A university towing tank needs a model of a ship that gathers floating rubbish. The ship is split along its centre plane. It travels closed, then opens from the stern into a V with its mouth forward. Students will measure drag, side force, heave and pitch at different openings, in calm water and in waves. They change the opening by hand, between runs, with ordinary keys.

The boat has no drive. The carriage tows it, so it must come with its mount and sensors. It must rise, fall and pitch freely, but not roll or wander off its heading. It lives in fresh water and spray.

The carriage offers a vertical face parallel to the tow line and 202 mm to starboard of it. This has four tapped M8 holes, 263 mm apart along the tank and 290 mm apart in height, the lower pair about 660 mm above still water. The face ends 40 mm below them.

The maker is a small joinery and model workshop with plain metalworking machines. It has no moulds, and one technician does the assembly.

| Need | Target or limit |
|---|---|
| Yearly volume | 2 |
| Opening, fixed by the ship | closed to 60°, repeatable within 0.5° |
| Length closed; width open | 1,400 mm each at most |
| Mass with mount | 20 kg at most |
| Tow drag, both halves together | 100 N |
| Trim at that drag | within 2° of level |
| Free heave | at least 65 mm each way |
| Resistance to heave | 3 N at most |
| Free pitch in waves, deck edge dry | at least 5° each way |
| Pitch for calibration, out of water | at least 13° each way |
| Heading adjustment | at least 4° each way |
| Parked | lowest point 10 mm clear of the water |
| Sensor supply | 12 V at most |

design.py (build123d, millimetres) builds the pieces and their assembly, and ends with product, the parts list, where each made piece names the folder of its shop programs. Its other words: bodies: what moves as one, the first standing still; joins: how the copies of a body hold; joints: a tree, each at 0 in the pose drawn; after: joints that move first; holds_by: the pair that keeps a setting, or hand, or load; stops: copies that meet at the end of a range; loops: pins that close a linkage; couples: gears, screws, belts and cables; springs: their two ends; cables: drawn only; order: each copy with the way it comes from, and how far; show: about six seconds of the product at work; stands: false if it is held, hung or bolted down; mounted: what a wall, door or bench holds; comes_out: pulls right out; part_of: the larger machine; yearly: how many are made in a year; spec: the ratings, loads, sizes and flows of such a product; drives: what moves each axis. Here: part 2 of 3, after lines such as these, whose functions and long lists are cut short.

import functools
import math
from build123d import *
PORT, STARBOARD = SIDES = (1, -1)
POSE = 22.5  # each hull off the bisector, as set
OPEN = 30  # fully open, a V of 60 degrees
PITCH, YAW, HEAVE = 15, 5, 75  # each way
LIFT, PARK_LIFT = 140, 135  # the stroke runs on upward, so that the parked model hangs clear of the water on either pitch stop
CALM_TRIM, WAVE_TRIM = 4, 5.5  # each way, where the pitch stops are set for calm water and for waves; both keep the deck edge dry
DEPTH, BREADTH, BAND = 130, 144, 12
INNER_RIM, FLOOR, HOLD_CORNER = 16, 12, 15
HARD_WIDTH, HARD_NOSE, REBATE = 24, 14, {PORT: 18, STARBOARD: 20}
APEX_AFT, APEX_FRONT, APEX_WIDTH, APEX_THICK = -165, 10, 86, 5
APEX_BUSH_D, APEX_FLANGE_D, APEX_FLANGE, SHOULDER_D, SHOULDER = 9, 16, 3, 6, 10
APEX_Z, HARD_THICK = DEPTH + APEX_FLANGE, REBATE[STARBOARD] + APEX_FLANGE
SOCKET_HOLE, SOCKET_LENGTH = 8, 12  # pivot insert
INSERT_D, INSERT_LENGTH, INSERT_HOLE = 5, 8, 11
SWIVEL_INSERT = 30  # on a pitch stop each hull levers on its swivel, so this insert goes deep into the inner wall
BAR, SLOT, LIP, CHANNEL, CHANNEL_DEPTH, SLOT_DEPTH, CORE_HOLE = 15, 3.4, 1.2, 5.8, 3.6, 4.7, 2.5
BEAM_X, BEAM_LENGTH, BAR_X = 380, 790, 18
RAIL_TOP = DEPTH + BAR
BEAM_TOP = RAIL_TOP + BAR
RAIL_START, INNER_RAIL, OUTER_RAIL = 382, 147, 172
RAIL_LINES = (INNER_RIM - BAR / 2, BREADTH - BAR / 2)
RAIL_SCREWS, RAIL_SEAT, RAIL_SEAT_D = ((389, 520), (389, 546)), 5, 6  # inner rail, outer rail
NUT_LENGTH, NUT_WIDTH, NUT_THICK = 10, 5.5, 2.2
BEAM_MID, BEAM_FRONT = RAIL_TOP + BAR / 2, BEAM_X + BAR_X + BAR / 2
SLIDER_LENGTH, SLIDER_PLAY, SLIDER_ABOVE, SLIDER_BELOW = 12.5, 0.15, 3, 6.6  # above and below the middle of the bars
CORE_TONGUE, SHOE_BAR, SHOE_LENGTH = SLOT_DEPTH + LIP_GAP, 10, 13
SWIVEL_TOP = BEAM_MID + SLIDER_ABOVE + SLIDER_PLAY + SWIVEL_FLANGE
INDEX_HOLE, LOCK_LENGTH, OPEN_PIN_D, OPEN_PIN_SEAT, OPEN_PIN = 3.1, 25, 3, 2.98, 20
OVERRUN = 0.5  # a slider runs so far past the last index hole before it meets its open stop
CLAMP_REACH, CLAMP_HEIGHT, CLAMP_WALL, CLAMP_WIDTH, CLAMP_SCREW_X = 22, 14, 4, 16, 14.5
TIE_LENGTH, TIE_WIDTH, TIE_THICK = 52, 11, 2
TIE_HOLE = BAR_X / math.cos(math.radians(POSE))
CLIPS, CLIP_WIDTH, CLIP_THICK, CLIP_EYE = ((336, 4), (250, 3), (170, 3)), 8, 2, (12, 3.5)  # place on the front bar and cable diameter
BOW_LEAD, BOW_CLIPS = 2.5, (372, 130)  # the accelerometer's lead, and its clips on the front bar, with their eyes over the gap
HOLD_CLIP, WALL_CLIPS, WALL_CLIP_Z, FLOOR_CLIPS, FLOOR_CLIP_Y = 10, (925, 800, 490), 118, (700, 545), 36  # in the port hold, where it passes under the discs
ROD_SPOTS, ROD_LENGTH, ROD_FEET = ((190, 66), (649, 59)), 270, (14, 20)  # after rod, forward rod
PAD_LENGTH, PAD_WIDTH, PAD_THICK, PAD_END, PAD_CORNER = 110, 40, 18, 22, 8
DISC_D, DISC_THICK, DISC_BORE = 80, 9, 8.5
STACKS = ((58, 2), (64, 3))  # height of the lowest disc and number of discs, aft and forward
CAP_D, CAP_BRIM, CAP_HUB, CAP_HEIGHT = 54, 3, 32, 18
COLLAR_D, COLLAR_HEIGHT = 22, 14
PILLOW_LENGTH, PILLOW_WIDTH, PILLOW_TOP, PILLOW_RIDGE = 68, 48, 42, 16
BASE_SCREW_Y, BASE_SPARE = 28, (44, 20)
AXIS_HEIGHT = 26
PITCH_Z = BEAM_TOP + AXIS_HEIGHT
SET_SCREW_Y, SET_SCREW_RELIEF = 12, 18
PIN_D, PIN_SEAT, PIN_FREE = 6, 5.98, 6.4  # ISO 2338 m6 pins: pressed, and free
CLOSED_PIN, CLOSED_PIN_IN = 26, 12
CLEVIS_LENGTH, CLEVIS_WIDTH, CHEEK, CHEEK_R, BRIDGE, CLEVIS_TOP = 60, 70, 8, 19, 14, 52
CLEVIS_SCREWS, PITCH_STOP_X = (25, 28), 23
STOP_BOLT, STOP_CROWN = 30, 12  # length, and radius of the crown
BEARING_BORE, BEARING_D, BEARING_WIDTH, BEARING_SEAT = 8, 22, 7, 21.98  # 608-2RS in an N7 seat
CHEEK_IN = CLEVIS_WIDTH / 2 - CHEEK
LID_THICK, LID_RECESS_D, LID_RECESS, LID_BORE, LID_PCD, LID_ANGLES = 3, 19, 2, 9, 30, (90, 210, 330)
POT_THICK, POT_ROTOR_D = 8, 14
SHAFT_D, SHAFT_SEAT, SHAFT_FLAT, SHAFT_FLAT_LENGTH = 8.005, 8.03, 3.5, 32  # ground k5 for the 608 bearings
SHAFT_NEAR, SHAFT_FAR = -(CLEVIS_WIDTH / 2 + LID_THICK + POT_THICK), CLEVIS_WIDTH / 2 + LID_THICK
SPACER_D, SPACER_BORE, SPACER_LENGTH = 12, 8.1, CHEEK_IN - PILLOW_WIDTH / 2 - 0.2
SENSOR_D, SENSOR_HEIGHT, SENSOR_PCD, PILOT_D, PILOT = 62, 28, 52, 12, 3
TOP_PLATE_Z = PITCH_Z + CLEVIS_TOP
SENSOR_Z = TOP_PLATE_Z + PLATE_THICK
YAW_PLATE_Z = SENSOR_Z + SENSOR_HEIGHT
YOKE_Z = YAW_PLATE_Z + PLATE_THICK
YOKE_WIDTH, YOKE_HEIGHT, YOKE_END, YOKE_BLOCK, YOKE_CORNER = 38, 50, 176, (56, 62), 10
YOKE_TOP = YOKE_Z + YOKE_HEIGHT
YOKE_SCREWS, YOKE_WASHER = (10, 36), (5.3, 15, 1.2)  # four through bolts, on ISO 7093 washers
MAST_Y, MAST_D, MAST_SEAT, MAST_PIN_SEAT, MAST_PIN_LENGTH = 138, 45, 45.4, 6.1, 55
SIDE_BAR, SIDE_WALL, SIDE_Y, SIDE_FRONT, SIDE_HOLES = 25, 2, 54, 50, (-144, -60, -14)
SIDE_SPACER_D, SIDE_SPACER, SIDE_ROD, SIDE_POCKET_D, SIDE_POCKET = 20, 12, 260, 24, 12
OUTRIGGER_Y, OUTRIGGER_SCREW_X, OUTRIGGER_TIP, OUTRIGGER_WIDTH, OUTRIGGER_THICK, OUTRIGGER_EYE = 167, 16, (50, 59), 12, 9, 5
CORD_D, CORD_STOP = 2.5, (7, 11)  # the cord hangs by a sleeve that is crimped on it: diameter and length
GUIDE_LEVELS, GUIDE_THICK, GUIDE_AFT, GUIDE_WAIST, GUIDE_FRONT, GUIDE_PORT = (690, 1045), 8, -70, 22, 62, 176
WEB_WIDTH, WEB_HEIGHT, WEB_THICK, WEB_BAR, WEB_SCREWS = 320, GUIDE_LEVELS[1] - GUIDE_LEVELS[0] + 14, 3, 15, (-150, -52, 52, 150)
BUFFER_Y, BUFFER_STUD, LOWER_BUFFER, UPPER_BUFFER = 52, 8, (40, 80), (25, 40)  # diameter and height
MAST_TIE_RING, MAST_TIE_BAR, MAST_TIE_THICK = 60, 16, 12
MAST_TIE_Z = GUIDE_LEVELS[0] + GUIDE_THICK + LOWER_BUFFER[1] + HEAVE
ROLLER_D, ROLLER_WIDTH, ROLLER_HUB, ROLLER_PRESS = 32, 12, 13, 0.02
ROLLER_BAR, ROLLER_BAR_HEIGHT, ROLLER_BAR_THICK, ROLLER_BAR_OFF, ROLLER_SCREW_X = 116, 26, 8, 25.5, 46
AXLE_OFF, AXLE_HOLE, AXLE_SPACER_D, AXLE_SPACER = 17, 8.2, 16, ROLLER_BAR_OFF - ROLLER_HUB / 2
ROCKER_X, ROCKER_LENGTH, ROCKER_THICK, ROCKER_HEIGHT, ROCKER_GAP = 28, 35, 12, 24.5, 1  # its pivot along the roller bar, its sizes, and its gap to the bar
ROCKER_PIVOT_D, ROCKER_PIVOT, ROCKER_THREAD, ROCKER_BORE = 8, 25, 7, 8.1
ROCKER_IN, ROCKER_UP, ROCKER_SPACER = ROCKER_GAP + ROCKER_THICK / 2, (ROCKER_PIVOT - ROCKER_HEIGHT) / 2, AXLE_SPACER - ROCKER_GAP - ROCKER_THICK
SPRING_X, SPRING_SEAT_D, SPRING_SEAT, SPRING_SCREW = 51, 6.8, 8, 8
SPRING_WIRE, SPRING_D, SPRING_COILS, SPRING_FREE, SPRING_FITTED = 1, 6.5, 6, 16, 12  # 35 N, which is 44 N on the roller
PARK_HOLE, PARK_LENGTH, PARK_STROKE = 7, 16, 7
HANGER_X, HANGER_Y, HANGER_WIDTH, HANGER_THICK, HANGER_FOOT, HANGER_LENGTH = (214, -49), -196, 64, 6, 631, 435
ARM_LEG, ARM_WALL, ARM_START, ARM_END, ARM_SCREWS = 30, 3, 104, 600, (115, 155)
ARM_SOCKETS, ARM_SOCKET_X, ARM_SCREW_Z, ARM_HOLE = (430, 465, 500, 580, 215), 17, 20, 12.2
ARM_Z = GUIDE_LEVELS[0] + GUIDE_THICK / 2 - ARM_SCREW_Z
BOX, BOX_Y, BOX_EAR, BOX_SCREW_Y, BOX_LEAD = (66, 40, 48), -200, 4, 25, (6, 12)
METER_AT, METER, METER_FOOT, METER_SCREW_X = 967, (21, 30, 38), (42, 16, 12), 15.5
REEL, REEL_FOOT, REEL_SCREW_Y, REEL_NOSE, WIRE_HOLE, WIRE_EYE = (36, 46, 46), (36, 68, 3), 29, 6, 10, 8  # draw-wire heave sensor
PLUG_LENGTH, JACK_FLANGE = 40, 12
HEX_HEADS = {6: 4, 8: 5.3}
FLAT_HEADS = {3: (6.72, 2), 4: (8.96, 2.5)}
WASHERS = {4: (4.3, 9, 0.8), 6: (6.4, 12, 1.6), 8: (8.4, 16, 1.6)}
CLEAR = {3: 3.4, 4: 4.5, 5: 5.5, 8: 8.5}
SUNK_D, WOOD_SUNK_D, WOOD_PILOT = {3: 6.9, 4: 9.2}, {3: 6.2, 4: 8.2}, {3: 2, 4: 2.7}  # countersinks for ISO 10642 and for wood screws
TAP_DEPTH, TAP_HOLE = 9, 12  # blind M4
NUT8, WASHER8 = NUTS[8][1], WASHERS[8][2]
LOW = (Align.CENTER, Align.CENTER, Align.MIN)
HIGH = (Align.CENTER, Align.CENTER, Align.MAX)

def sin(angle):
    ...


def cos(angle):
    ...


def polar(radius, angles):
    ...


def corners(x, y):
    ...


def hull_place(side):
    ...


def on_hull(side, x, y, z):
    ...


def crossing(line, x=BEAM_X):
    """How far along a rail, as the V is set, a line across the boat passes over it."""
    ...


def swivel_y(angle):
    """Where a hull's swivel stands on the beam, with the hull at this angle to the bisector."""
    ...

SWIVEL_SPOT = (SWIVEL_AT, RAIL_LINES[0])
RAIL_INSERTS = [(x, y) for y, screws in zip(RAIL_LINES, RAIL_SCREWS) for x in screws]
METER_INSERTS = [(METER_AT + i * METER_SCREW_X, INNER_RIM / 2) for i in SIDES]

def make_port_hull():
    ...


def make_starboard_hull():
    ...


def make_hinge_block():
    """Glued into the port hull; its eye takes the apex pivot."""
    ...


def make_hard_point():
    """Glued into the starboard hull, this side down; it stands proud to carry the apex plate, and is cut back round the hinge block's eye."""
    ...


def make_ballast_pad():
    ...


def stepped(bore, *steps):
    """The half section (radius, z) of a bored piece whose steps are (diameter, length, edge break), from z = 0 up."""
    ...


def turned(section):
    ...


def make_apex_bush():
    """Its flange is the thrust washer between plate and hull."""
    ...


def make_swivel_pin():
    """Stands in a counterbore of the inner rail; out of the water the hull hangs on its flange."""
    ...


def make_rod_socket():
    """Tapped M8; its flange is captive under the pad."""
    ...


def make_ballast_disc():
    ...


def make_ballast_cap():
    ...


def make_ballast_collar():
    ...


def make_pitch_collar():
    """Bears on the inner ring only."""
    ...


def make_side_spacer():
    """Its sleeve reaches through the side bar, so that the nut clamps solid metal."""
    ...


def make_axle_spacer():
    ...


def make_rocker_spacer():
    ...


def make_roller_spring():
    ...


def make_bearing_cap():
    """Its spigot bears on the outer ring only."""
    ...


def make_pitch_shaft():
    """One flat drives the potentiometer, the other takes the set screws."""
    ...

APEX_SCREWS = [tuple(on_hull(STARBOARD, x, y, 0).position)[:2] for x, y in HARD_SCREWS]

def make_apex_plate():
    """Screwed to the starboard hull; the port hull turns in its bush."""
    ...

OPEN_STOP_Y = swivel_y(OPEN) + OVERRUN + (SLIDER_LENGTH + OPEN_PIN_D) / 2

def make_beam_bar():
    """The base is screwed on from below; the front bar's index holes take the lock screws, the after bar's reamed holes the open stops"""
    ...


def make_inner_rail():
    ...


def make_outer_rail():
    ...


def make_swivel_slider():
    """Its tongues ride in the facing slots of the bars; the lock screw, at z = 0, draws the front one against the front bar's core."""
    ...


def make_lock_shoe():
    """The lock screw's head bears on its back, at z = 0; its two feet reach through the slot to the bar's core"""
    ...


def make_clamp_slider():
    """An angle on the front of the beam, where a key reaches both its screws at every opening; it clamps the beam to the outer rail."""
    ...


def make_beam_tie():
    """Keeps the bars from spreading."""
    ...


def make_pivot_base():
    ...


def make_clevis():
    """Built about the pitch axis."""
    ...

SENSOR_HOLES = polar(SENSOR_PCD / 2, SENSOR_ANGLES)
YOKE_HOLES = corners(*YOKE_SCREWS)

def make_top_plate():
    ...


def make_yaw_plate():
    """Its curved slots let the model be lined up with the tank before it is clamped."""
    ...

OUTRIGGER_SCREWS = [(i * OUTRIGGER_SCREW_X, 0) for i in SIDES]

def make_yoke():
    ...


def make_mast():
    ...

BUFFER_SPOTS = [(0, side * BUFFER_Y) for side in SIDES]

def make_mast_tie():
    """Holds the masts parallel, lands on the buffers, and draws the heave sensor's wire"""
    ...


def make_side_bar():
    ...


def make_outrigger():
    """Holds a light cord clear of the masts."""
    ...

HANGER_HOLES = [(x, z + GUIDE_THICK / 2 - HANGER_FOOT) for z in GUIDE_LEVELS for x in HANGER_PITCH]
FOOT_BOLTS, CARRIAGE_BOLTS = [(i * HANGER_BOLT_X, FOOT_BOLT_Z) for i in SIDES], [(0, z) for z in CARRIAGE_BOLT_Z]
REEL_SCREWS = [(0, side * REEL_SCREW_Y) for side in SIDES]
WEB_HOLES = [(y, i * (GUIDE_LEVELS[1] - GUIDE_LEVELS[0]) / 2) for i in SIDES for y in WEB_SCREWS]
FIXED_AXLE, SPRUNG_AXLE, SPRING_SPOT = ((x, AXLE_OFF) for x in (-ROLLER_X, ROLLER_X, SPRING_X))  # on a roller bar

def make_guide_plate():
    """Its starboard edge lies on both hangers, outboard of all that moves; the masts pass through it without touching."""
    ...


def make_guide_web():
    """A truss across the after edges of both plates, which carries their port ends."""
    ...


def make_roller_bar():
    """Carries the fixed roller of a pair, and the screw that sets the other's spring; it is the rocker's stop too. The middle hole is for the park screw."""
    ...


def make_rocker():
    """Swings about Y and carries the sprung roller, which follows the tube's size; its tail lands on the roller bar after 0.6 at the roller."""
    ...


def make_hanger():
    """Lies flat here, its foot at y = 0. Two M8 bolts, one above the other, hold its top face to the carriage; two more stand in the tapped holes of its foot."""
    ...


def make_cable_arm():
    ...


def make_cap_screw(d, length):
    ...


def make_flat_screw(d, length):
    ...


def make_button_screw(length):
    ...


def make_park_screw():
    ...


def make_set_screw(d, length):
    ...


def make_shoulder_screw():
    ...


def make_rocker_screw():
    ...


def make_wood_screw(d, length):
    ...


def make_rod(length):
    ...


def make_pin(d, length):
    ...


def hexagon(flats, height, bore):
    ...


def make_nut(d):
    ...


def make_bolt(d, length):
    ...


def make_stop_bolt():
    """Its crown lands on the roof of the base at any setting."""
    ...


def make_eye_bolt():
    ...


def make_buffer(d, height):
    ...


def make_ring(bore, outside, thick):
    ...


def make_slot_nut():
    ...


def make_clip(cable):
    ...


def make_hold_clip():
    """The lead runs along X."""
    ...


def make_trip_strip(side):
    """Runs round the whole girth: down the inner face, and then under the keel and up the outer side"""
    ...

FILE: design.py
def make_force_sensor():
    with BuildPart() as sensor:
        add(turned(stepped(0, (SENSOR_D, 9, 1), (SENSOR_D - 2, SENSOR_HEIGHT - 18, 0), (SENSOR_D, 9, 1))))
        with Locations((0, 0, -PILOT)):
            Cylinder(PILOT_D / 2, SENSOR_HEIGHT + 2 * PILOT, align=LOW)
        with Locations(Pos(0, 0, SENSOR_HEIGHT / 2) * Rot(-90, 0, 0)):
            Cylinder(4, SENSOR_D / 2 + 8, align=LOW)
        for z, turn in ((0, 180), (SENSOR_HEIGHT, 0)):
            with Locations(*[Pos(x, y, z) * Rot(turn, 0, 0) for x, y in SENSOR_HOLES]):
                Hole(4 / 2, TAP_DEPTH)
    return sensor.part


def make_pot_housing():
    with BuildPart() as pot:
        add(turned(stepped(POT_ROTOR_D + 0.2, (2 * CHEEK_R, POT_THICK, 1))))
        with Locations(Pos(0, 0, POT_THICK / 2) * Rot(0, -90, 0) * Pos(0, 0, CHEEK_R - 2)):
            Cylinder(3, 9, align=LOW)
        with Locations(*[(x, y, POT_THICK) for x, y in polar(LID_PCD / 2, LID_ANGLES)]):
            CounterSinkHole(CLEAR[3] / 2, FLAT_HEADS[3][0] / 2, counter_sink_angle=90)
    return pot.part


def make_pot_rotor():
    with BuildPart() as rotor:
        with BuildSketch(Plane.XY.offset(0.5)):
            Circle(POT_ROTOR_D / 2)
            with BuildSketch(mode=Mode.SUBTRACT):
                Circle(SHAFT_SEAT / 2)
                with Locations((SHAFT_FLAT, 0)):
                    Rectangle(BEARING_BORE, BEARING_BORE, align=(Align.MIN, Align.CENTER), mode=Mode.SUBTRACT)
        extrude(amount=POT_THICK - 0.5)
    return rotor.part


def make_inclinometer():
    with BuildPart() as box:
        Box(*BOX, align=LOW)
        fillet(box.edges().filter_by_position(Axis.Z, 1, BOX[2]), 3)
        with BuildSketch():
            with Locations(*[(i * (BAR_X + 3), 0) for i in SIDES]):
                RectangleRounded(BOX[0] - 2 * (BAR_X + 3), 2 * BOX_SCREW_Y + 10, 3)
            with Locations(*corners(BAR_X, BOX_SCREW_Y)):
                Circle(CLEAR[3] / 2, mode=Mode.SUBTRACT)
        extrude(amount=BOX_EAR)
        with Locations((*BOX_LEAD, BOX[2])):
            Cylinder(4, 4, align=LOW)
        # Zero adjuster in the front, rating plate recess in the top
        with Locations(Pos(BOX[0] / 2, 0, 30) * Rot(0, 90, 0)):
            Cylinder(7, 1.5, align=LOW)
            Cylinder(4, 4, mode=Mode.SUBTRACT)
        with Locations((14, -6, BOX[2])):
            Box(20, 12, 1, mode=Mode.SUBTRACT)
    return box.part


def make_accelerometer():
    with BuildPart() as meter:
        back = (Align.CENTER, Align.MIN, Align.MIN)
        Box(*METER, align=back)
        chamfer(meter.edges().group_by(Axis.Z)[-1], 1)
        Box(*METER_FOOT, align=back)
        with Locations(*[(x - METER_AT, y) for x, y in METER_INSERTS]):
            Hole(CLEAR[3] / 2)
        with Locations((0, METER[1] - 8, METER[2])):
            Cylinder(3, 5, align=LOW)
    return meter.part


def make_heave_sensor():
    """Its wire leaves downward through the nose, its cable forward."""
    with BuildPart() as reel:
        Box(*REEL, align=LOW)
        fillet(reel.edges().filter_by(Axis.X).group_by(Axis.Z)[-1], 10)
        Box(*REEL_FOOT, align=LOW)
        with Locations(*REEL_SCREWS):
            Hole(CLEAR[3] / 2)
        Cylinder(4, REEL_NOSE, align=HIGH)
        with Locations(Pos(REEL[0] / 2, 0, REEL[2] / 2) * Rot(0, 90, 0)):
            Cylinder(4, REEL_NOSE, align=LOW)
    return reel.part


def make_jack():
    """M12 panel socket; the panel's underside is at z = 0."""
    with BuildPart() as jack:
        with Locations((0, 0, -JACK_FLANGE)):
            add(hexagon(17, JACK_FLANGE, 0))
            Cylinder(6, 9, align=LOW, mode=Mode.SUBTRACT)
        Cylinder(6, 12, align=LOW)
    return jack.part


def make_plug():
    return turned([(0, -PLUG_LENGTH), (3.5, -PLUG_LENGTH), (6.5, -26), (6.5, -10), (7.5, -10), (7.5, 0), (6, 0), (6, 8), (0, 8)])


# ---------------------------------------------------------------- places


def stop_height(angle):
    """How far above the pitch axis a stop bolt's crown stands when it ends the pitch at this angle."""
    roof = (PILLOW_TOP - AXIS_HEIGHT) * cos(PITCH) + PILLOW_RIDGE / 2 * sin(PITCH)
    return (roof + STOP_CROWN - PITCH_STOP_X * sin(PITCH - angle)) / cos(PITCH - angle) - STOP_CROWN


X, Y, Z, BACK, NEARSIDE, BELOW = (1, 0, 0), (0, 1, 0), (0, 0, 1), (-1, 0, 0), (0, -1, 0), (0, 0, -1)
DOWN, FORWARD, NEAR, FAR = Rot(180, 0, 0), Rot(0, 90, 0), Rot(90, 0, 0), Rot(-90, 0, 0)
ACROSS = Rot(0, 0, 90)
MOUNT = Pos(BEAM_X, 0, 0)
AXIS = MOUNT * Pos(0, 0, PITCH_Z)
RODS = [(side, *spot, *stack) for side in SIDES for spot, stack in zip(ROD_SPOTS, STACKS)]
BASE_SPOTS = [(BEAM_X + x, y) for x, y in corners(BAR_X, BASE_SCREW_Y)]
BOX_SPOTS = [(BEAM_X + x, BOX_Y + y) for x, y in corners(BAR_X, BOX_SCREW_Y)]
SWIVELS = [Pos(BEAM_X, side * swivel_y(POSE), 0) for side in SIDES]
SHOES = [place * Pos(BEAM_FRONT - BEAM_X - SLOT_DEPTH + SHOE_BAR, 0, BEAM_MID) * FORWARD for place in SWIVELS]  # where each lock screw's head bears
CLAMPS = [on_hull(side, crossing(RAIL_LINES[1], BEAM_FRONT + CLAMP_SCREW_X), RAIL_LINES[1], RAIL_TOP) for side in SIDES]
BRACKETS = [Pos(BEAM_FRONT, clamp.position.Y, RAIL_TOP) for clamp in CLAMPS]
TIES = [on_hull(side, crossing(RAIL_LINES[1]), RAIL_LINES[1], BEAM_TOP) for side in SIDES]
TIE_SPOTS = [tuple((tie * Pos(i * TIE_HOLE, 0)).position)[:2] for tie in TIES for i in SIDES]
CHEEKS = [AXIS * Pos(0, CHEEK_IN, 0) * FAR * Rot(0, 0, 180), AXIS * Pos(0, -CHEEK_IN, 0) * NEAR]  # z points outward
POT = CHEEKS[1] * Pos(0, 0, CHEEK + LID_THICK)
PITCH_STOPS = [AXIS * Pos(i * PITCH_STOP_X, 0, stop_height(CALM_TRIM) + HEX_HEADS[6]) for i in SIDES]
CLIP_PLACES = [*(Pos(BEAM_X + BAR_X, y, BEAM_TOP) for y, _ in CLIPS), *(Pos(BEAM_X + BAR_X, y, BEAM_TOP) * Rot(0, 0, 180) for y in BOW_CLIPS)]
CLIP_EYES = [place * Pos(CLIP_EYE[0], 0, CLIP_EYE[1]) for place in CLIP_PLACES]
HOLD_CLIPS = [*(on_hull(PORT, x, INNER_RIM, WALL_CLIP_Z) * FAR for x in WALL_CLIPS), *(on_hull(PORT, x, FLOOR_CLIP_Y, FLOOR) for x in FLOOR_CLIPS)]
SIDE_POST = MOUNT * Pos(0, SIDE_Y, 0)
SIDE_TOP = YOKE_TOP + SIDE_SPACER + SIDE_BAR
OUTRIGGER = MOUNT * Pos(0, OUTRIGGER_Y, YOKE_TOP)
MASTS = [MOUNT * Pos(0, side * MAST_Y, 0) for side in SIDES]
UNDER, OVER = GUIDE_LEVELS, [z + GUIDE_THICK for z in GUIDE_LEVELS]
# Both masts run between rollers fore and aft. Only the starboard one has side rollers, so the port one floats sideways and the pair can't bind.
# The tow presses the masts on the fixed rollers, aft below and forward above; the other roller of each pair is sprung.
ROLLER_SETS = ((PORT, Y, UNDER[0], BELOW), (STARBOARD, Y, UNDER[0], BELOW), (STARBOARD, X, OVER[0], Z),
               (PORT, Y, OVER[1], Z), (STARBOARD, Y, OVER[1], Z), (STARBOARD, X, UNDER[1], BELOW))  # mast, side of the bar, face of the plate and its way
ROLLER_BARS = [Plane((BEAM_X, side * MAST_Y, z), x_dir=Vector(up).cross(Vector(out)), z_dir=out).offset(ROLLER_BAR_OFF).location for side, out, z, up in ROLLER_SETS]
PARK = ROLLER_BARS[0] * Pos(0, AXLE_OFF, ROLLER_BAR_THICK + PARK_STROKE)
WEB = Plane((BEAM_X + GUIDE_AFT, 0, (UNDER[0] + OVER[1]) / 2), x_dir=NEARSIDE, z_dir=BACK).location
REEL_PLACE, EYE_PLACE = MOUNT * Pos(0, 0, OVER[1]), MOUNT * Pos(0, 0, MAST_TIE_Z + MAST_TIE_THICK)
AXLES = [bar * Pos(FIXED_AXLE) for bar in ROLLER_BARS]
ROLLERS = [bar * Pos(*axle, -ROLLER_BAR_OFF) for bar in ROLLER_BARS for axle in (FIXED_AXLE, SPRUNG_AXLE)]
ROCKERS = [bar * Pos(ROCKER_X, ROCKER_UP, -ROCKER_IN) for bar in ROLLER_BARS]
SPRINGS = [bar * Pos(*SPRING_SPOT, -ROCKER_GAP - SPRING_SEAT) for bar in ROLLER_BARS]
HANGERS = [MOUNT * Pos(x, HANGER_Y, HANGER_FOOT) * NEAR for x in HANGER_X]
ARM = MOUNT * Pos(GUIDE_FRONT, 0, ARM_Z)
JACKS = [*(ARM * Pos(ARM_SOCKET_X, y, 0) for y in ARM_SOCKETS[:-1]), ARM * Pos(ARM_SOCKET_X, ARM_SOCKETS[-1], ARM_WALL) * DOWN]  # the heave sensor's faces up

if __name__ == "__main__":
    pad, rod_socket, disc, cap, collar = make_ballast_pad(), make_rod_socket(), make_ballast_disc(), make_ballast_cap(), make_ballast_collar()
    inner_rail, outer_rail, beam_bar, tie = make_inner_rail(), make_outer_rail(), make_beam_bar(), make_beam_tie()
    swivel_pin, swivel_slider, clamp_slider = make_swivel_pin(), make_swivel_slider(), make_clamp_slider()
    pitch_collar, bearing_cap, mast, guide_plate, hanger = make_pitch_collar(), make_bearing_cap(), make_mast(), make_guide_plate(), make_hanger()
    cap_screw, flat_screw, set_screw, wood_screw = map(functools.cache, (make_cap_screw, make_flat_screw, make_set_screw, make_wood_screw))
    bolt, nut, ring, pin, clip, buffer = map(functools.cache, (make_bolt, make_nut, make_ring, make_pin, make_clip, make_buffer))
    rod, slot_nut, stop_bolt, yoke_screw = make_rod(ROD_LENGTH), make_slot_nut(), make_stop_bolt(), make_button_screw(60)
    roller_bar, axle_spacer, jack, plug = make_roller_bar(), make_axle_spacer(), make_jack(), make_plug()
    rocker, rocker_spacer, rocker_screw, roller_spring = make_rocker(), make_rocker_spacer(), make_rocker_screw(), make_roller_spring()
    lock_shoe, hold_clip = make_lock_shoe(), make_hold_clip()
    inserts = [(side, *spot) for side in SIDES for spot in RAIL_INSERTS]
    swivels = [(side, *SWIVEL_SPOT) for side in SIDES]
    lid_holes = polar(LID_PCD / 2, LID_ANGLES)

    assembly = Compound(children=[
        hull_place(PORT) * make_port_hull(),  # Port hull-1
        hull_place(STARBOARD) * make_starboard_hull(),  # Starboard hull-1
        on_hull(PORT, 0, 0, DEPTH - REBATE[PORT]) * Rot(0, 0, -OPEN) * make_hinge_block(),  # Hinge block-1
        on_hull(STARBOARD, 0, 0, APEX_Z) * DOWN * Rot(0, 0, -OPEN) * make_hard_point(),  # Hard point-1
        Pos(0, 0, DEPTH - SOCKET_LENGTH) * ring(5, SOCKET_HOLE, SOCKET_LENGTH),  # Pivot insert-1
        hull_place(PORT) * make_trip_strip(PORT),  # Trip strip-1
        hull_place(STARBOARD) * make_trip_strip(STARBOARD),  # Starboard trip strip-1
        *[on_hull(*spot, DEPTH - INSERT_LENGTH) * ring(3, INSERT_D, INSERT_LENGTH) for spot in inserts],  # Rim insert
        *[on_hull(PORT, *spot, DEPTH - INSERT_LENGTH) * ring(3, INSERT_D, INSERT_LENGTH) for spot in METER_INSERTS],  # Rim insert
        *[on_hull(*spot, DEPTH - SWIVEL_INSERT) * ring(3, INSERT_D, SWIVEL_INSERT) for spot in swivels],  # Swivel insert
        *[on_hull(side, RAIL_START, RAIL_LINES[0], DEPTH + BAR / 2) * inner_rail for side in SIDES],  # Inner rail
        *[on_hull(side, RAIL_START, RAIL_LINES[1], DEPTH + BAR / 2) * outer_rail for side in SIDES],  # Outer rail
        *[on_hull(*spot, RAIL_TOP - RAIL_SEAT) * cap_screw(3, 16) for spot in inserts],  # Rail screw
        on_hull(PORT, METER_AT, 0, DEPTH) * make_accelerometer(),  # Accelerometer-1
        *[on_hull(PORT, *spot, DEPTH + METER_FOOT[2]) * cap_screw(3, 20) for spot in METER_INSERTS],  # Accelerometer screw
        *[place * hold_clip for place in HOLD_CLIPS],  # Hold clip
        *[on_hull(side, x, y, FLOOR) * Rot(0, 0, 180 * (x > BEAM_X)) * pad for side, x, y, _, _ in RODS],  # Ballast pad
        *[on_hull(side, x, y, FLOOR) * rod_socket for side, x, y, _, _ in RODS],  # Rod socket
        *[on_hull(side, x, y, foot + ROD_LENGTH) * rod for (side, x, y, _, _), foot in zip(RODS, 2 * ROD_FEET)],  # Ballast rod
        *[on_hull(side, x, y, FLOOR + PAD_THICK) * nut(8) for side, x, y, _, _ in RODS],  # Rod lock nut
        *[on_hull(side, x, y, z - NUT8) * nut(8) for side, x, y, z, _ in RODS],  # Lower ballast nut
        *[on_hull(side, x, y, z + k * DISC_THICK) * disc for side, x, y, z, n in RODS for k in range(n)],  # Ballast disc
        *[on_hull(side, x, y, z + n * DISC_THICK) * collar for side, x, y, z, n in RODS[::2]],  # Ballast collar
        *[on_hull(side, x, y, z + n * DISC_THICK) * cap for side, x, y, z, n in RODS[1::2]],  # Ballast cap
        *[on_hull(side, x, y, z + n * DISC_THICK + h) * nut(8) for (side, x, y, z, n), h in zip(RODS, 2 * (COLLAR_HEIGHT, CAP_HEIGHT))],  # Upper ballast nut
        Pos(0, 0, APEX_Z) * make_apex_plate(),  # Apex plate-1
        *[Pos(*spot, APEX_Z + APEX_THICK + 4 - WOOD_SUNK_D[4] / 2) * wood_screw(4, 25) for spot in APEX_SCREWS],  # Apex screw
        Pos(0, 0, DEPTH) * make_apex_bush(),  # Apex bush-1
        Pos(0, 0, APEX_Z + APEX_THICK) * ring(*WASHERS[6]),  # Pivot washer-1
        Pos(0, 0, DEPTH + SHOULDER) * make_shoulder_screw(),  # Pivot screw-1
        *[Pos(BEAM_X + i * BAR_X, -BEAM_LENGTH / 2, BEAM_MID) * ACROSS * DOWN * beam_bar for i in SIDES],  # Beam bar

        *[Pos(BEAM_X - BAR_X - BAR / 2, side * OPEN_STOP_Y, BEAM_MID) * FORWARD * pin(OPEN_PIN_D, OPEN_PIN) for side in SIDES],  # Open stop
        *[place * Pos(0, 0, BEAM_MID) * swivel_slider for place in SWIVELS],  # Swivel slider
        *[place * Pos(0, 0, SWIVEL_TOP) * DOWN * swivel_pin for place in SWIVELS],  # Swivel pin
        *[place * Pos(0, 0, SWIVEL_TOP) * cap_screw(3, 35) for place in SWIVELS],  # Swivel screw
        *[place * DOWN * ACROSS * lock_shoe for place in SHOES],  # Lock shoe
        *[place * cap_screw(3, LOCK_LENGTH) for place in SHOES],  # Lock screw
        *[place * clamp_slider for place in BRACKETS],  # Clamp slider
        *[place * Pos(-LIP, 0, BAR / 2) * FORWARD * ACROSS * slot_nut for place in BRACKETS],  # Slider nut
        *[place * Pos(CLAMP_WALL, 0, BAR / 2) * FORWARD * cap_screw(3, 8) for place in BRACKETS],  # Slider screw
        *[place * Pos(0, 0, -LIP) * slot_nut for place in CLAMPS],  # Clamp nut
        *[place * Pos(0, 0, CLAMP_WALL + (FLAT_HEADS[3][0] - SUNK_D[3]) / 2) * flat_screw(3, 8) for place in CLAMPS],  # Clamp screw
        *[Pos(*spot, BEAM_TOP - LIP) * ACROSS * slot_nut for spot in BOX_SPOTS + TIE_SPOTS],  # Slot nut
        *[place * Pos(0, 0, -LIP) * ACROSS * slot_nut for place in CLIP_PLACES],  # Slot nut
        CLIP_PLACES[0] * clip(CLIPS[0][1]),  # Large clip-1
        *[place * clip(CLIPS[1][1]) for place in CLIP_PLACES[1:len(CLIPS)]],  # Small clip
        *[place * clip(BOW_LEAD) for place in CLIP_PLACES[len(CLIPS):]],  # Bow lead clip
        *[place * Pos(0, 0, CLIP_THICK) * cap_screw(3, 6) for place in CLIP_PLACES],  # Clip screw
        *[place * tie for place in TIES],  # Beam tie
        *[Pos(*spot, BEAM_TOP + TIE_THICK) * cap_screw(3, 6) for spot in TIE_SPOTS],  # Tie screw
        Pos(BEAM_X, BOX_Y, BEAM_TOP) * make_inclinometer(),  # Inclinometer-1
        *[Pos(*spot, BEAM_TOP + BOX_EAR) * cap_screw(3, 8) for spot in BOX_SPOTS],  # Inclinometer screw
        MOUNT * Pos(0, 0, BEAM_TOP) * make_pivot_base(),  # Pivot base-1
        *[Pos(*spot, RAIL_TOP + RAIL_SEAT) * DOWN * cap_screw(3, 16) for spot in BASE_SPOTS],  # Base screw
        MOUNT * Pos(0, 0, BEAM_TOP + CLOSED_PIN_IN - CLOSED_PIN) * pin(PIN_D, CLOSED_PIN),  # Closed stop-1
        AXIS * Pos(0, SHAFT_NEAR, 0) * FAR * make_pitch_shaft(),  # Pitch shaft-1
        *[AXIS * Pos(SHAFT_FLAT + 10, side * SET_SCREW_Y, 0) * FORWARD * set_screw(5, 10) for side in SIDES],  # Shaft set screw
        *[cheek * Pos(0, 0, -SPACER_LENGTH) * pitch_collar for cheek in CHEEKS],  # Pitch collar
        *[cheek * ring(BEARING_BORE, 12.5, BEARING_WIDTH) for cheek in CHEEKS],  # Bearing inner ring
        *[cheek * ring(12.7, BEARING_D, BEARING_WIDTH) for cheek in CHEEKS],  # Bearing outer ring
        AXIS * make_clevis(),  # Clevis-1
        *[cheek * Pos(0, 0, CHEEK + LID_THICK) * Rot(0, 180, 0) * bearing_cap for cheek in CHEEKS],  # Bearing cap
        *[CHEEKS[0] * Pos(*spot, CHEEK + LID_THICK) * cap_screw(3, 10) for spot in lid_holes],  # Cap screw
        POT * make_pot_housing(),  # Potentiometer housing-1
        POT * make_pot_rotor(),  # Potentiometer rotor-1
        *[POT * Pos(*spot, POT_THICK) * flat_screw(3, 18) for spot in lid_holes],  # Potentiometer screw
        *[place * DOWN * stop_bolt for place in PITCH_STOPS],  # Pitch stop
        *[AXIS * Pos(i * PITCH_STOP_X, 0, CLEVIS_TOP - BRIDGE) * DOWN * nut(6) for i in SIDES],  # Pitch stop nut
        MOUNT * Pos(0, 0, TOP_PLATE_Z) * make_top_plate(),  # Top plate-1
        *[MOUNT * Pos(*spot, SENSOR_Z) * cap_screw(4, 14) for spot in corners(*CLEVIS_SCREWS)],  # Top plate screw
        MOUNT * Pos(0, 0, SENSOR_Z) * make_force_sensor(),  # Force sensor-1
        *[MOUNT * Pos(*spot, TOP_PLATE_Z + (SUNK_D[4] - FLAT_HEADS[4][0]) / 2) * DOWN * flat_screw(4, 12) for spot in SENSOR_HOLES],  # Sensor screw
        MOUNT * Pos(0, 0, YAW_PLATE_Z) * make_yaw_plate(),  # Yaw plate-1
        *[MOUNT * Pos(*spot, YOKE_Z) * ring(*WASHERS[4]) for spot in SENSOR_HOLES],  # Yaw washer
        *[MOUNT * Pos(*spot, YOKE_Z + WASHERS[4][2]) * cap_screw(4, 14) for spot in SENSOR_HOLES],  # Yaw screw
        MOUNT * Pos(0, 0, YOKE_Z) * make_yoke(),  # Yoke-1
        *[MOUNT * Pos(*spot, YOKE_TOP) * ring(*YOKE_WASHER) for spot in YOKE_HOLES],  # Yoke washer
        *[MOUNT * Pos(*spot, YOKE_TOP + YOKE_WASHER[2]) * yoke_screw for spot in YOKE_HOLES],  # Yoke screw
        *[place * Pos(0, 0, YOKE_Z) * mast for place in MASTS],  # Mast
        *[place * Pos(-YOKE_BLOCK[0] / 2, 0, YOKE_Z + YOKE_HEIGHT / 2) * FORWARD * pin(PIN_D, MAST_PIN_LENGTH) for place in MASTS],  # Mast pin
        SIDE_POST * Pos(0, 0, YOKE_TOP) * make_side_spacer(),  # Side spacer-1
        SIDE_POST * Pos(0, 0, SIDE_TOP - SIDE_BAR / 2) * make_side_bar(),  # Side bar-1
        SIDE_POST * Pos(0, 0, YOKE_Z + 1 + SIDE_ROD) * make_rod(SIDE_ROD),  # Side rod-1
        *[SIDE_POST * Pos(0, 0, z) * ring(*WASHERS[8]) for z in (YOKE_Z + SIDE_POCKET - WASHER8, SIDE_TOP)],  # Side washer
        *[SIDE_POST * Pos(0, 0, z) * nut(8) for z in (YOKE_Z + SIDE_POCKET - WASHER8 - NUT8, SIDE_TOP + WASHER8)],  # Side nut
        OUTRIGGER * make_outrigger(),  # Outrigger-1
        *[OUTRIGGER * Pos(*spot, OUTRIGGER_THICK + 3 - WOOD_SUNK_D[3] / 2) * wood_screw(3, 25) for spot in OUTRIGGER_SCREWS],  # Outrigger screw
        OUTRIGGER * Pos(*OUTRIGGER_TIP, OUTRIGGER_THICK) * ring(CORD_D, *CORD_STOP),  # Cord stop-1
        MOUNT * Pos(0, 0, MAST_TIE_Z) * make_mast_tie(),  # Mast tie-1
        *[place * Pos(-MAST_TIE_RING / 2, 0, MAST_TIE_Z + MAST_TIE_THICK / 2) * FORWARD * pin(PIN_D, MAST_TIE_RING) for place in MASTS],  # Collar pin
        EYE_PLACE * make_eye_bolt(),  # Wire eye-1
        *[MOUNT * Pos(0, 0, z) * guide_plate for z in GUIDE_LEVELS],  # Guide plate
        WEB * make_guide_web(),  # Guide web-1
        *[WEB * Pos(*spot, WEB_THICK) * cap_screw(4, 10) for spot in WEB_HOLES],  # Web screw
        *[MOUNT * Pos(*spot, OVER[0]) * buffer(*LOWER_BUFFER) for spot in BUFFER_SPOTS],  # Lower buffer
        *[MOUNT * Pos(*spot, UNDER[1]) * DOWN * buffer(*UPPER_BUFFER) for spot in BUFFER_SPOTS],  # Upper buffer
        REEL_PLACE * make_heave_sensor(),  # Heave sensor-1
        *[REEL_PLACE * Pos(*spot, REEL_FOOT[2]) * cap_screw(3, 10) for spot in REEL_SCREWS],  # Heave sensor screw
        PARK * make_park_screw(),  # Park screw-1
        *[place * roller_bar for place in ROLLER_BARS],  # Roller bar
        *[place * Pos(i * ROLLER_SCREW_X, -GUIDE_THICK, ROLLER_BAR_THICK / 2) * NEAR * cap_screw(4, 16) for place in ROLLER_BARS for i in SIDES],  # Roller bar screw
        *[place * Pos(0, 0, -ROLLER_HUB / 2) * ring(BEARING_BORE, 12.5, ROLLER_HUB) for place in ROLLERS],  # Roller hub
        *[place * Pos(0, 0, -ROLLER_WIDTH / 2) * ring(12.7, ROLLER_D, ROLLER_WIDTH) for place in ROLLERS],  # Roller tyre
        *[place * Pos(0, 0, -ROLLER_HUB / 2) * DOWN * cap_screw(8, 50) for place in ROLLERS[::2]],  # Axle screw
        *[place * Pos(0, 0, -AXLE_SPACER) * axle_spacer for place in AXLES],  # Axle spacer
        *[place * Pos(0, 0, ROLLER_BAR_THICK) * ring(*WASHERS[8]) for place in AXLES],  # Axle washer
        *[place * Pos(0, 0, ROLLER_BAR_THICK + WASHER8) * nut(8) for place in AXLES],  # Axle nut
        *[place * rocker for place in ROCKERS],  # Rocker
        *[place * Pos(0, ROCKER_PIVOT - ROCKER_UP, 0) * FAR * rocker_screw for place in ROCKERS],  # Rocker screw
        *[place * Pos(0, 0, ROLLER_HUB / 2) * rocker_spacer for place in ROLLERS[1::2]],  # Rocker spacer
        *[place * Pos(0, 0, -ROLLER_HUB / 2) * DOWN * cap_screw(8, 30) for place in ROLLERS[1::2]],  # Rocker axle
        *[place * roller_spring for place in SPRINGS],  # Roller spring
        *[place * Pos(0, 0, SPRING_FITTED + SPRING_SCREW) * set_screw(8, SPRING_SCREW) for place in SPRINGS],  # Spring screw
        *[place * hanger for place in HANGERS],  # Hanger
        *[place * Pos(*spot, HANGER_THICK + (FLAT_HEADS[4][0] - SUNK_D[4]) / 2) * flat_screw(4, 14) for place in HANGERS for spot in HANGER_HOLES],  # Hanger screw
        *[place * Pos(*spot, HANGER_THICK) * bolt(8, 12) for place in HANGERS for spot in FOOT_BOLTS],  # Foot bolt
        *[place * Pos(spot) * DOWN * bolt(8, 25) for place in HANGERS for spot in CARRIAGE_BOLTS],  # Carriage bolt
        ARM * make_cable_arm(),  # Cable arm-1
        *[ARM * Pos(ARM_WALL, y, ARM_SCREW_Z) * FORWARD * cap_screw(4, 10) for y in ARM_SCREWS],  # Arm screw
        *[place * jack for place in JACKS],  # Socket
        *[place * Pos(0, 0, ARM_WALL) * nut(12) for place in JACKS],  # Socket nut
        *[place * Pos(0, 0, -JACK_FLANGE) * plug for place in JACKS],  # Plug
    ])


# ---------------------------------------------------------------- the product


def copies(name, *numbers):
    return [f"{name}-{k}" for k in numbers]


def every(name, count):
    return copies(name, *range(1, count + 1))


def half(name, count, k):
    """The port (k = 0) or starboard (k = 1) half of a piece's copies."""
    return copies(name, *range(k * count // 2 + 1, (k + 1) * count // 2 + 1))


def made(name, material, finish, **more):
    return {name: {"folder": name.lower().replace(" ", "_"), "material": material, "finish": finish, **more}}


def bought(what, *names, **more):
    return {name: {"bought": what, **more} for name in names}


def thread(d, pitch, start, end, male=False):
    return {"male": male, "d": d, "pitch": pitch, "from": list(start), "to": list(end)}


def spot(place):
    return [round(v, 3) for v in place.position]


def way(place, direction):
    return [round(v, 5) for v in (place * Pos(direction)).position - place.position]


def put(names, direction=(0, 0, 1), travel=40):
    return {"put": [names] if isinstance(names, str) else names, "from": list(direction), "travel": travel}


ALU, PROFILE, STAINLESS = "aluminium 6061-T6", "aluminium 6063-T6", "stainless steel 303"
ROLLER = "acetal-tyred roller on a sealed ball bearing 608-2RS, 8 x 32 x 12"
SKIN_PAINT, HOLD_PAINT = "#e0b400 paint", "#f0c29e paint"
HULLS = ("port hull", "starboard hull")
DISCS = 2 * sum(n for _, n in STACKS)
SIDE_NAMES = ("port", "starboard")
SLIDERS, LOCKS = ([f"{side} {name}" for side in SIDE_NAMES] for name in ("swivel", "lock"))
ROLLER_NAMES = [f"roller {k + 1}" for k in range(len(ROLLERS))]
ROLLER_MASTS = [f"Mast-{SIDES.index(side) + 1}" for side, *_ in ROLLER_SETS for _ in SIDES]
ROCKER_NAMES = [f"rocker {k + 1}" for k in range(len(ROCKERS))]
ROLLER_CARRIERS = [body for name in ROCKER_NAMES for body in ("guide", name)]
ROCKER_TAIL = Vector(ROCKER_LENGTH - ROCKER_THICK / 2, ROCKER_THICK / 2)
ROCKER_SWING = math.degrees(math.asin(ROCKER_IN / ROCKER_TAIL.length) - math.atan2(ROCKER_TAIL.Y, ROCKER_TAIL.X))
CLOSED, WIDE = (swivel_y(angle) - swivel_y(POSE) for angle in (0, OPEN))
SLIDER_ENDS = ((PIN_D + SLIDER_LENGTH) / 2 - swivel_y(POSE), WIDE + OVERRUN)  # both stops stand a little past the end holes, so that the lock screws find them
LOCK_OUT = -360 * (LOCK_LENGTH - SHOE_BAR + 1) / 0.5  # clear of the bar's core; the screw stays in its shoe
STOPS, STOP_NUTS = ([f"{end} {name}" for end in ("forward", "after")] for name in ("stop", "stop nut"))
TRIM_LOCKED, TRIM_WAVES, TRIM_FREE = (360 * (stop_height(angle) - stop_height(CALM_TRIM)) for angle in (0, WAVE_TRIM, PITCH))
WAVES, BACKED_OUT = (dict.fromkeys(STOP_NUTS + STOPS, turn) for turn in (TRIM_WAVES, TRIM_FREE))
HOLD_CLIP_NAMES = every("Hold clip", len(HOLD_CLIPS))
STRIPS, BLOCKS = ("Trip strip-1", "Starboard trip strip-1"), ("Hinge block-1", "Hard point-1")


def rim_inserts(k):
    """Four under the rails and one under the swivel; to port, two more under the accelerometer."""
    return [*half("Rim insert", 8, k), f"Swivel insert-{k + 1}", *([] if k else copies("Rim insert", 9, 10))]


def hull_copies(k):
    pairs = ("Inner rail", "Outer rail", "Ballast collar", "Ballast cap", "Swivel pin", "Swivel screw")
    fours = ("Ballast pad", "Rod socket", "Ballast rod", "Rod lock nut", "Lower ballast nut", "Upper ballast nut")
    counts = {**dict.fromkeys(pairs, 2), **dict.fromkeys(fours, 4), "Rail screw": 8, "Ballast disc": DISCS}
    own = (["Pivot insert-1", "Pivot screw-1", "Pivot washer-1", "Accelerometer-1", *every("Accelerometer screw", 2), *HOLD_CLIP_NAMES],
           ["Apex plate-1", "Apex bush-1", *every("Apex screw", 2)])
    return [f"{HULLS[k].capitalize()}-1", BLOCKS[k], STRIPS[k], *rim_inserts(k), *(copy for name, count in counts.items() for copy in half(name, count, k)), *own[k]]


def hull_joins(k):
    return [*([copy, hull_copies(k)[0], "glue"] for copy in (BLOCKS[k], STRIPS[k], *rim_inserts(k), *half("Ballast pad", 4, k))),
            *([socket, pad, "glue"] for socket, pad in zip(half("Rod socket", 4, k), half("Ballast pad", 4, k)))]


def hull_steps(k):
    n, high = k + 1, 300
    discs, rail_screws = half("Ballast disc", DISCS, k), half("Rail screw", 8, k)
    steps = [{"put": [hull_copies(k)[0]]}, put(BLOCKS[k]), put(rim_inserts(k)), put(STRIPS[k], BELOW, DEPTH + 10)]
    for pad, socket in zip(half("Ballast pad", 4, k), half("Rod socket", 4, k)):
        steps += [{"group": pad.lower(), "steps": [{"put": [pad]}, put(socket, BELOW)]}, put(f"@{pad.lower()}", Z, DEPTH)]
    steps += [put([f"Inner rail-{n}", f"Outer rail-{n}"]), put(rail_screws[::2]), put(f"Clamp nut-{n}", way(hull_place(SIDES[k]), X), OUTER_RAIL), put(rail_screws[1::2]),
              put(half("Ballast rod", 4, k), Z, DEPTH), put(half("Rod lock nut", 4, k), Z, high), put(half("Lower ballast nut", 4, k), Z, high),
              *(put(disc, Z, high) for disc in discs), put([f"Ballast collar-{n}", f"Ballast cap-{n}"], Z, high), put(half("Upper ballast nut", 4, k), Z, high)]
    return steps if k else [*steps, put("Pivot insert-1"), put(HOLD_CLIP_NAMES, Z, DEPTH), put("Accelerometer-1"), put(every("Accelerometer screw", 2))]


def roller_steps(k):
    """Roller bar and rocker each get their roller on the bench, and are screwed to their plate."""
    (_, out, _, up), n = ROLLER_SETS[k], k + 1
    back, through = ([-v for v in direction] for direction in (out, up))
    fixed, sprung = (put([f"Roller hub-{i}", f"Roller tyre-{i}"], back) for i in (2 * n - 1, 2 * n))
    bar = [{"put": [f"Roller bar-{n}"]}, put(f"Axle spacer-{n}", back), fixed, put(f"Axle screw-{n}", back, 70), put(f"Axle washer-{n}", out), put(f"Axle nut-{n}", out)]
    rocker = [{"put": [f"Rocker-{n}"]}, put(f"Rocker spacer-{n}", back), sprung, put(f"Rocker axle-{n}", back)]
    return [{"group": f"rollers {n}", "steps": bar}, put(f"@rollers {n}", up), put(copies("Roller bar screw", 2 * n - 1, 2 * n), through),
            {"group": f"rocker {n}", "steps": rocker}, put(f"@rocker {n}", up), put(f"Rocker screw-{n}", up)]


def through_eye(body, eye, direction, length):
    """A cable's way straight through a clip."""
    return [(body, spot(Pos(Vector(direction) * i * length / 2) * eye), direction) for i in (-1, 1)]


def in_hold(x, y, z, direction):
    return "port hull", spot(on_hull(PORT, x, y, z)), way(hull_place(PORT), direction)


def hold_eyes(*numbers):
    return [point for k in numbers for point in through_eye("port hull", HOLD_CLIPS[k] * Pos(0, 0, CLIP_EYE[1]), way(HOLD_CLIPS[k], X), HOLD_CLIP)]


def lead(d, jack, *points):
    """A sensor's cable, from its plug to the sensor."""
    return {"d": d, "finish": "black rubber", "through": [["guide", spot(JACKS[jack] * Pos(0, 0, -JACK_FLANGE - PLUG_LENGTH)), way(JACKS[jack], BELOW)], *map(list, points)]}


product = {
    "name": "Split-hull V boat, towing-tank model",
    "yearly": 2,
    "pieces": {
        # The hulls are routed from glued-up planks
        **made("Port hull", "cedar", SKIN_PAINT, inside=HOLD_PAINT),
        **made("Starboard hull", "cedar", SKIN_PAINT, inside=HOLD_PAINT),
        **made("Hinge block", "maple", HOLD_PAINT),
        **made("Hard point", "maple", HOLD_PAINT),
        **made("Ballast pad", "plywood", HOLD_PAINT),
        **made("Rod socket", "brass C360", "brass", threads=[thread(8, 1.25, (0, 0, 0), (0, 0, PAD_THICK))]),
        **made("Ballast disc", "mild steel S235", "#4d3322 paint"),
        **made("Ballast cap", ALU, "aluminium"),
        **made("Ballast collar", STAINLESS, "stainless steel"),
        **made("Apex plate", ALU, "aluminium"),
        **made("Apex bush", "acetal (POM)", "white plastic"),
        **made("Beam bar", PROFILE, "aluminium"),
        **made("Inner rail", PROFILE, "aluminium"),
        **made("Outer rail", PROFILE, "aluminium"),
        **made("Swivel pin", "brass C360", "brass"),
        **made("Swivel slider", STAINLESS, "stainless steel"),
        **made("Lock shoe", STAINLESS, "stainless steel"),
        **made("Clamp slider", PROFILE, "aluminium"),
        **made("Beam tie", ALU, "aluminium"),
        **made("Pivot base", ALU, "#15161c paint"),
        **made("Clevis", ALU, "aluminium", threads=[thread(6, 1, (i * PITCH_STOP_X, 0, CLEVIS_TOP), (i * PITCH_STOP_X, 0, CLEVIS_TOP - BRIDGE)) for i in SIDES]),
        **made("Pitch shaft", STAINLESS, "stainless steel"),
        **made("Pitch collar", STAINLESS, "stainless steel"),
        **made("Bearing cap", ALU, "aluminium"),
        **made("Top plate", ALU, "aluminium"),
        **made("Yaw plate", ALU, "aluminium"),
        **made("Yoke", "pine", "oak"),
        **made("Mast", PROFILE, "aluminium"),
        **made("Side bar", PROFILE, "aluminium"),
        **made("Side spacer", ALU, "aluminium"),
        **made("Outrigger", "plywood", "cherry"),
        **made("Mast tie", ALU, "aluminium"),
        **made("Guide plate", ALU, "aluminium"),
        **made("Guide web", ALU, "aluminium"),
        **made("Roller bar", ALU, "aluminium"),
        **made("Axle spacer", ALU, "aluminium"),
        **made("Rocker", ALU, "aluminium"),
        **made("Rocker spacer", ALU, "aluminium"),
        **made("Roller spring", "stainless steel 304", "stainless steel"),
        **made("Hanger", ALU, "#5e2a24 paint"),
        **made("Cable arm", PROFILE, "aluminium"),
        # Screws, nuts and washers are stainless A2; those that are not slackened to set the model go in with a medium thread locker
        **bought("ISO4762 M3x6", "Tie screw", "Clip screw", material="stainless steel 304"),
        **bought("ISO4762 M3x8", "Inclinometer screw", "Slider screw", material="stainless steel 304"),
        **bought("ISO4762 M3x10", "Heave sensor screw", "Cap screw", material="stainless steel 304"),
        **bought("ISO4762 M3x16", "Rail screw", "Base screw", material="stainless steel 304"),
        **bought("ISO4762 M3x20", "Accelerometer screw", material="stainless steel 304"),
        **bought(f"ISO4762 M3x{LOCK_LENGTH}", "Lock screw", material="stainless steel 304"),
        **bought("ISO4762 M3x35", "Swivel screw", material="stainless steel 304"),
        **bought("ISO4762 M4x10", "Arm screw", "Web screw", material="stainless steel 304"),
        **bought("ISO4762 M4x14", "Top plate screw", "Yaw screw", material="stainless steel 304"),
        **bought("ISO4762 M4x16", "Roller bar screw", material="stainless steel 304"),
        **bought("ISO4762 M8x30", "Rocker axle", material="stainless steel 304"),
        **bought("ISO4762 M8x50", "Axle screw", material="stainless steel 304"),
        **bought("ISO7380 M5x60", "Yoke screw", material="stainless steel 304"),
        **bought("ISO10642 M3x8", "Clamp screw", material="stainless steel 304"),
        **bought("ISO10642 M3x18", "Potentiometer screw", material="stainless steel 304"),
        **bought("ISO10642 M4x12", "Sensor screw", material="stainless steel 304"),
        **bought("ISO10642 M4x14", "Hanger screw", material="stainless steel 304"),
        **bought("ISO4026 M5x10", "Shaft set screw", material="stainless steel 304"),
        **bought(f"ISO4026 M8x{SPRING_SCREW}", "Spring screw", material="stainless steel 304"),
        **bought("ISO4017 M8x12", "Foot bolt", material="stainless steel 304"),
        **bought("ISO4017 M8x25", "Carriage bolt", material="stainless steel 304", hosted=True),
        **bought("WOOD 3x25", "Outrigger screw", material="stainless steel 304"),
        **bought("WOOD 4x25", "Apex screw", material="stainless steel 304"),
        **bought("ISO4032 M6", "Pitch stop nut", material="stainless steel 304"),
        **bought("ISO4032 M8", "Rod lock nut", "Lower ballast nut", "Upper ballast nut", "Side nut", "Axle nut", material="stainless steel 304"),
        **bought("ISO4035 M12x1", "Socket nut", material="stainless steel 304"),
        **bought("ISO7089 M4", "Yaw washer", material="stainless steel 304"),
        **bought("ISO7089 M8", "Side washer", "Axle washer", material="stainless steel 304"),
        **bought("NYLON M6", "Pivot washer"),
        **bought(f"ISO2338 {PIN_D}x{CLOSED_PIN}", "Closed stop", material="stainless steel 304"),
        **bought(f"ISO2338 {OPEN_PIN_D}x{OPEN_PIN}", "Open stop", material="stainless steel 304"),
        **bought(f"ISO2338 {PIN_D}x{MAST_TIE_RING}", "Collar pin", material="stainless steel 304"),
        **bought(f"ISO2338 {PIN_D}x{MAST_PIN_LENGTH}", "Mast pin", material="stainless steel 304"),
        **bought(f"ROD M8x{ROD_LENGTH}", "Ballast rod", finish="blackened steel"),
        **bought(f"ROD M8x{SIDE_ROD}", "Side rod", finish="blackened steel"),
        **bought("sealed ball bearing 608-2RS", "Bearing inner ring", "Bearing outer ring", material="stainless steel 420", finish="stainless steel"),
        **bought(ROLLER, "Roller hub", material="stainless steel 420", finish="stainless steel"),
        **bought(ROLLER, "Roller tyre", material="acetal (POM)", finish="black plastic", grams=14),
        **bought("microcellular polyurethane buffer 40 x 80, M6 stud", "Lower buffer", material="foam", finish="#c9a35a plastic", grams=55,
                 threads=[thread(6, 1, (0, 0, 0), (0, 0, -BUFFER_STUD), True)]),
        **bought("rubber buffer 25 x 40, M6 stud", "Upper buffer", material="rubber EPDM", finish="black rubber", grams=30,
                 threads=[thread(6, 1, (0, 0, 0), (0, 0, -BUFFER_STUD), True)]),
        **bought(f"stop bolt M6 x {STOP_BOLT}, crowned hexagon head", "Pitch stop", material="stainless steel 304", finish="stainless steel",
                 threads=[thread(6, 1, (0, 0, 0), (0, 0, -STOP_BOLT), True)]),
        **bought(f"knurled thumb screw DIN 653 M6 x {PARK_LENGTH}", "Park screw", material="stainless steel 304", finish="stainless steel",
                 threads=[thread(6, 1, (0, 0, 0), (0, 0, -PARK_LENGTH), True)]),
        **bought(f"eye bolt M4 x {MAST_TIE_THICK}", "Wire eye", material="stainless steel 304", finish="stainless steel",
                 threads=[thread(4, 0.7, (0, 0, 0), (0, 0, -MAST_TIE_THICK), True)]),
        **bought("large washer ISO 7093, 5.3 x 15 x 1.2", "Yoke washer", material="stainless steel 304", finish="stainless steel"),
        **bought(f"crimp stop sleeve for {CORD_D} mm cord", "Cord stop", material=ALU, finish="#2b2b28 paint"),
        **bought("nylon P-clip for 4 mm cable", "Large clip", material="PA6", finish="black plastic"),
        **bought("nylon P-clip for 3 mm cable", "Small clip", material="PA6", finish="black plastic"),
        **bought(f"nylon P-clip for {BOW_LEAD} mm cable", "Bow lead clip", material="PA6", finish="black plastic"),
        **bought(f"bond-on nylon clip for {BOW_LEAD} mm cable", "Hold clip", material="PA6", finish="white plastic"),
        **bought(f"shoulder screw {ROCKER_PIVOT_D} x {ROCKER_PIVOT}, M6 x {ROCKER_THREAD}", "Rocker screw", material="stainless steel 304", finish="stainless steel",
                 threads=[thread(6, 1, (0, 0, -ROCKER_PIVOT), (0, 0, -ROCKER_PIVOT - ROCKER_THREAD), True)]),
        **bought(f"shoulder screw {SHOULDER_D} x {SHOULDER}, M5", "Pivot screw", material="stainless steel 304", finish="stainless steel",
                 threads=[thread(5, 0.8, (0, 0, -SHOULDER), (0, 0, -SHOULDER - 9.5), True)]),
        **bought("knurled bond-in insert M5 x 12", "Pivot insert", material="brass C360", finish="brass", threads=[thread(5, 0.8, (0, 0, 0), (0, 0, SOCKET_LENGTH))]),
        # The inserts are bonded with epoxy; screws in the rim inserts are tightened to 0.2 N m, the swivel screws to 0.5 N m
        **bought("knurled bond-in insert M3 x 8", "Rim insert", material="brass C360", finish="brass", threads=[thread(3, 0.5, (0, 0, 0), (0, 0, INSERT_LENGTH))]),

        **bought(f"knurled round threaded spacer M3 x {SWIVEL_INSERT}", "Swivel insert", material="brass C360", finish="brass",
                 threads=[thread(3, 0.5, (0, 0, 0), (0, 0, SWIVEL_INSERT))]),
        **bought("slot nut M3 for 15 x 15 profile", "Slot nut", "Clamp nut", "Slider nut", material="stainless steel 304", finish="stainless steel",
                 threads=[thread(3, 0.5, (0, 0, 0), (0, 0, -NUT_THICK))]),
        **bought("self-adhesive turbulence trip tape 8 x 0.4", "Trip strip", "Starboard trip strip", material="PVC", finish="black plastic", flexible=True),
        **bought("two-axis strain gauge force sensor 200 N, 10 V, IP67", "Force sensor", material=ALU, finish="stainless steel", grams=230,
                 threads=[thread(4, 0.7, (x, y, z), (x, y, z + i * TAP_DEPTH)) for x, y in SENSOR_HOLES for z, i in ((0, 1), (SENSOR_HEIGHT, -1))]),
        **bought("hollow-shaft potentiometer 5 kOhm, 8 mm D bore, IP65", "Potentiometer housing", material=ALU, finish="aluminium", grams=18),
        **bought("hollow-shaft potentiometer 5 kOhm, 8 mm D bore, IP65", "Potentiometer rotor", material="acetal (POM)", finish="grey plastic", grams=2),
        **bought("servo inclinometer 30 degrees, 12 V 25 mA, IP65", "Inclinometer", material=ALU, finish="#b9b6ae paint", grams=260),
        **bought("accelerometer 5 g, 12 V 10 mA, IP67", "Accelerometer", material=ALU, finish="#77797a paint", grams=70),
        **bought("draw-wire position sensor 300 mm, 1 kOhm, IP65", "Heave sensor", material=ALU, finish="aluminium", grams=110),
        **bought("M12 panel socket, 8 poles, A-coded", "Socket", material="brass C360", finish="nickel", grams=22,
                 threads=[thread(12, 1, (0, 0, 0), (0, 0, 12), True), thread(12, 1, (0, 0, -JACK_FLANGE), (0, 0, 9 - JACK_FLANGE))]),
        **bought("M12 cable plug, 8 poles, A-coded", "Plug", material="TPU", finish="black plastic", grams=14, threads=[thread(12, 1, (0, 0, 0), (0, 0, 8), True)]),
    },
    "bodies": {
        "guide": [*every("Guide plate", 2), "Guide web-1", *every("Hanger", 2)],
        **{name: [f"Roller tyre-{k + 1}"] for k, name in enumerate(ROLLER_NAMES)},
        **{name: [f"Rocker-{k + 1}", f"Rocker spacer-{k + 1}", f"Rocker axle-{k + 1}", f"Roller hub-{2 * k + 2}"] for k, name in enumerate(ROCKER_NAMES)},
        "park screw": ["Park screw-1"],
        "masts": ["Yoke-1", "Yaw plate-1", *every("Yoke screw", 4), *every("Yoke washer", 4), *every("Mast", 2), *every("Mast pin", 2), "Mast tie-1", "Wire eye-1",
                  *every("Collar pin", 2), "Side bar-1", "Side spacer-1", "Side rod-1", *every("Side washer", 2), *every("Side nut", 2),
                  "Outrigger-1", *every("Outrigger screw", 2), "Cord stop-1"],
        "clevis": ["Clevis-1", "Top plate-1", "Force sensor-1", "Potentiometer housing-1", *every("Top plate screw", 4), *every("Sensor screw", 4),
                   *every("Yaw screw", 4), *every("Yaw washer", 4), *every("Bearing outer ring", 2), *every("Bearing cap", 2), *every("Cap screw", 3),
                   *every("Potentiometer screw", 3)],
        **{name: [f"Pitch stop-{k + 1}"] for k, name in enumerate(STOPS)},
        **{name: [f"Pitch stop nut-{k + 1}"] for k, name in enumerate(STOP_NUTS)},
        "beam": ["Pivot base-1", "Pitch shaft-1", "Closed stop-1", "Potentiometer rotor-1", "Inclinometer-1", *every("Beam bar", 2), *every("Slot nut", 13),
                 "Large clip-1", *every("Small clip", 2), *every("Bow lead clip", 2), *every("Clip screw", 5),
                 *every("Base screw", 4), *every("Inclinometer screw", 4), *every("Beam tie", 2), *every("Tie screw", 4), *every("Shaft set screw", 2),
                 *every("Pitch collar", 2), *every("Bearing inner ring", 2), *every("Open stop", 2)],
        **{name: hull_copies(k) for k, name in enumerate(HULLS)},
        **{name: [f"Swivel slider-{k + 1}", f"Lock shoe-{k + 1}"] for k, name in enumerate(SLIDERS)},
        **{name: [f"Lock screw-{k + 1}"] for k, name in enumerate(LOCKS)},
        **{f"{side} beam nut": [f"Slider nut-{k + 1}", f"Slider screw-{k + 1}"] for k, side in enumerate(SIDE_NAMES)},
        **{f"{side} outer slider": [f"Clamp slider-{k + 1}"] for k, side in enumerate(SIDE_NAMES)},
        **{f"{side} outer nut": [f"Clamp nut-{k + 1}", f"Clamp screw-{k + 1}"] for k, side in enumerate(SIDE_NAMES)},
    },
    "joins": [
        *hull_joins(0), *hull_joins(1),
        ["Pivot insert-1", "Hinge block-1", "glue"],
        *([clip, "Port hull-1", "glue"] for clip in HOLD_CLIP_NAMES),
        ["Apex bush-1", "Apex plate-1", "press"],
        ["Closed stop-1", "Pivot base-1", "press"],
        *([pin, "Beam bar-2", "press"] for pin in every("Open stop", 2)),
        *([ring, "Pitch shaft-1", "press"] for ring in every("Bearing inner ring", 2)),
        *([ring, "Clevis-1", "press"] for ring in every("Bearing outer ring", 2)),
        *([copy, "Yoke-1", "glue"] for copy in every("Mast", 2) + every("Mast pin", 2)),
        *([pin, "Mast tie-1", "press"] for pin in every("Collar pin", 2)),
    ],
    "joints": [
        # Buoyancy holds the heave at 0, at 2.6 N a millimetre; out of the water the model hangs on the park screw, or the mast tie rests on the lower buffers
        {"name": "heave", "type": "slide", "on": "guide", "moves": "masts", "at": spot(MASTS[1] * Pos(0, 0, MAST_TIE_Z)), "axis": Z, "range": [-HEAVE, LIFT], "holds_by": "load"},
        *({"name": name, "type": "hinge", "on": "guide", "moves": name, "at": spot(place * Pos(0, ROCKER_HEIGHT / 2, 0)), "axis": way(place, NEARSIDE), "range": [0, ROCKER_SWING]}
          for name, place in zip(ROCKER_NAMES, ROCKERS)),
        *({"name": name, "type": "hinge", "on": body, "moves": name, "at": spot(place), "axis": way(place, Z)} for name, body, place in zip(ROLLER_NAMES, ROLLER_CARRIERS, ROLLERS)),
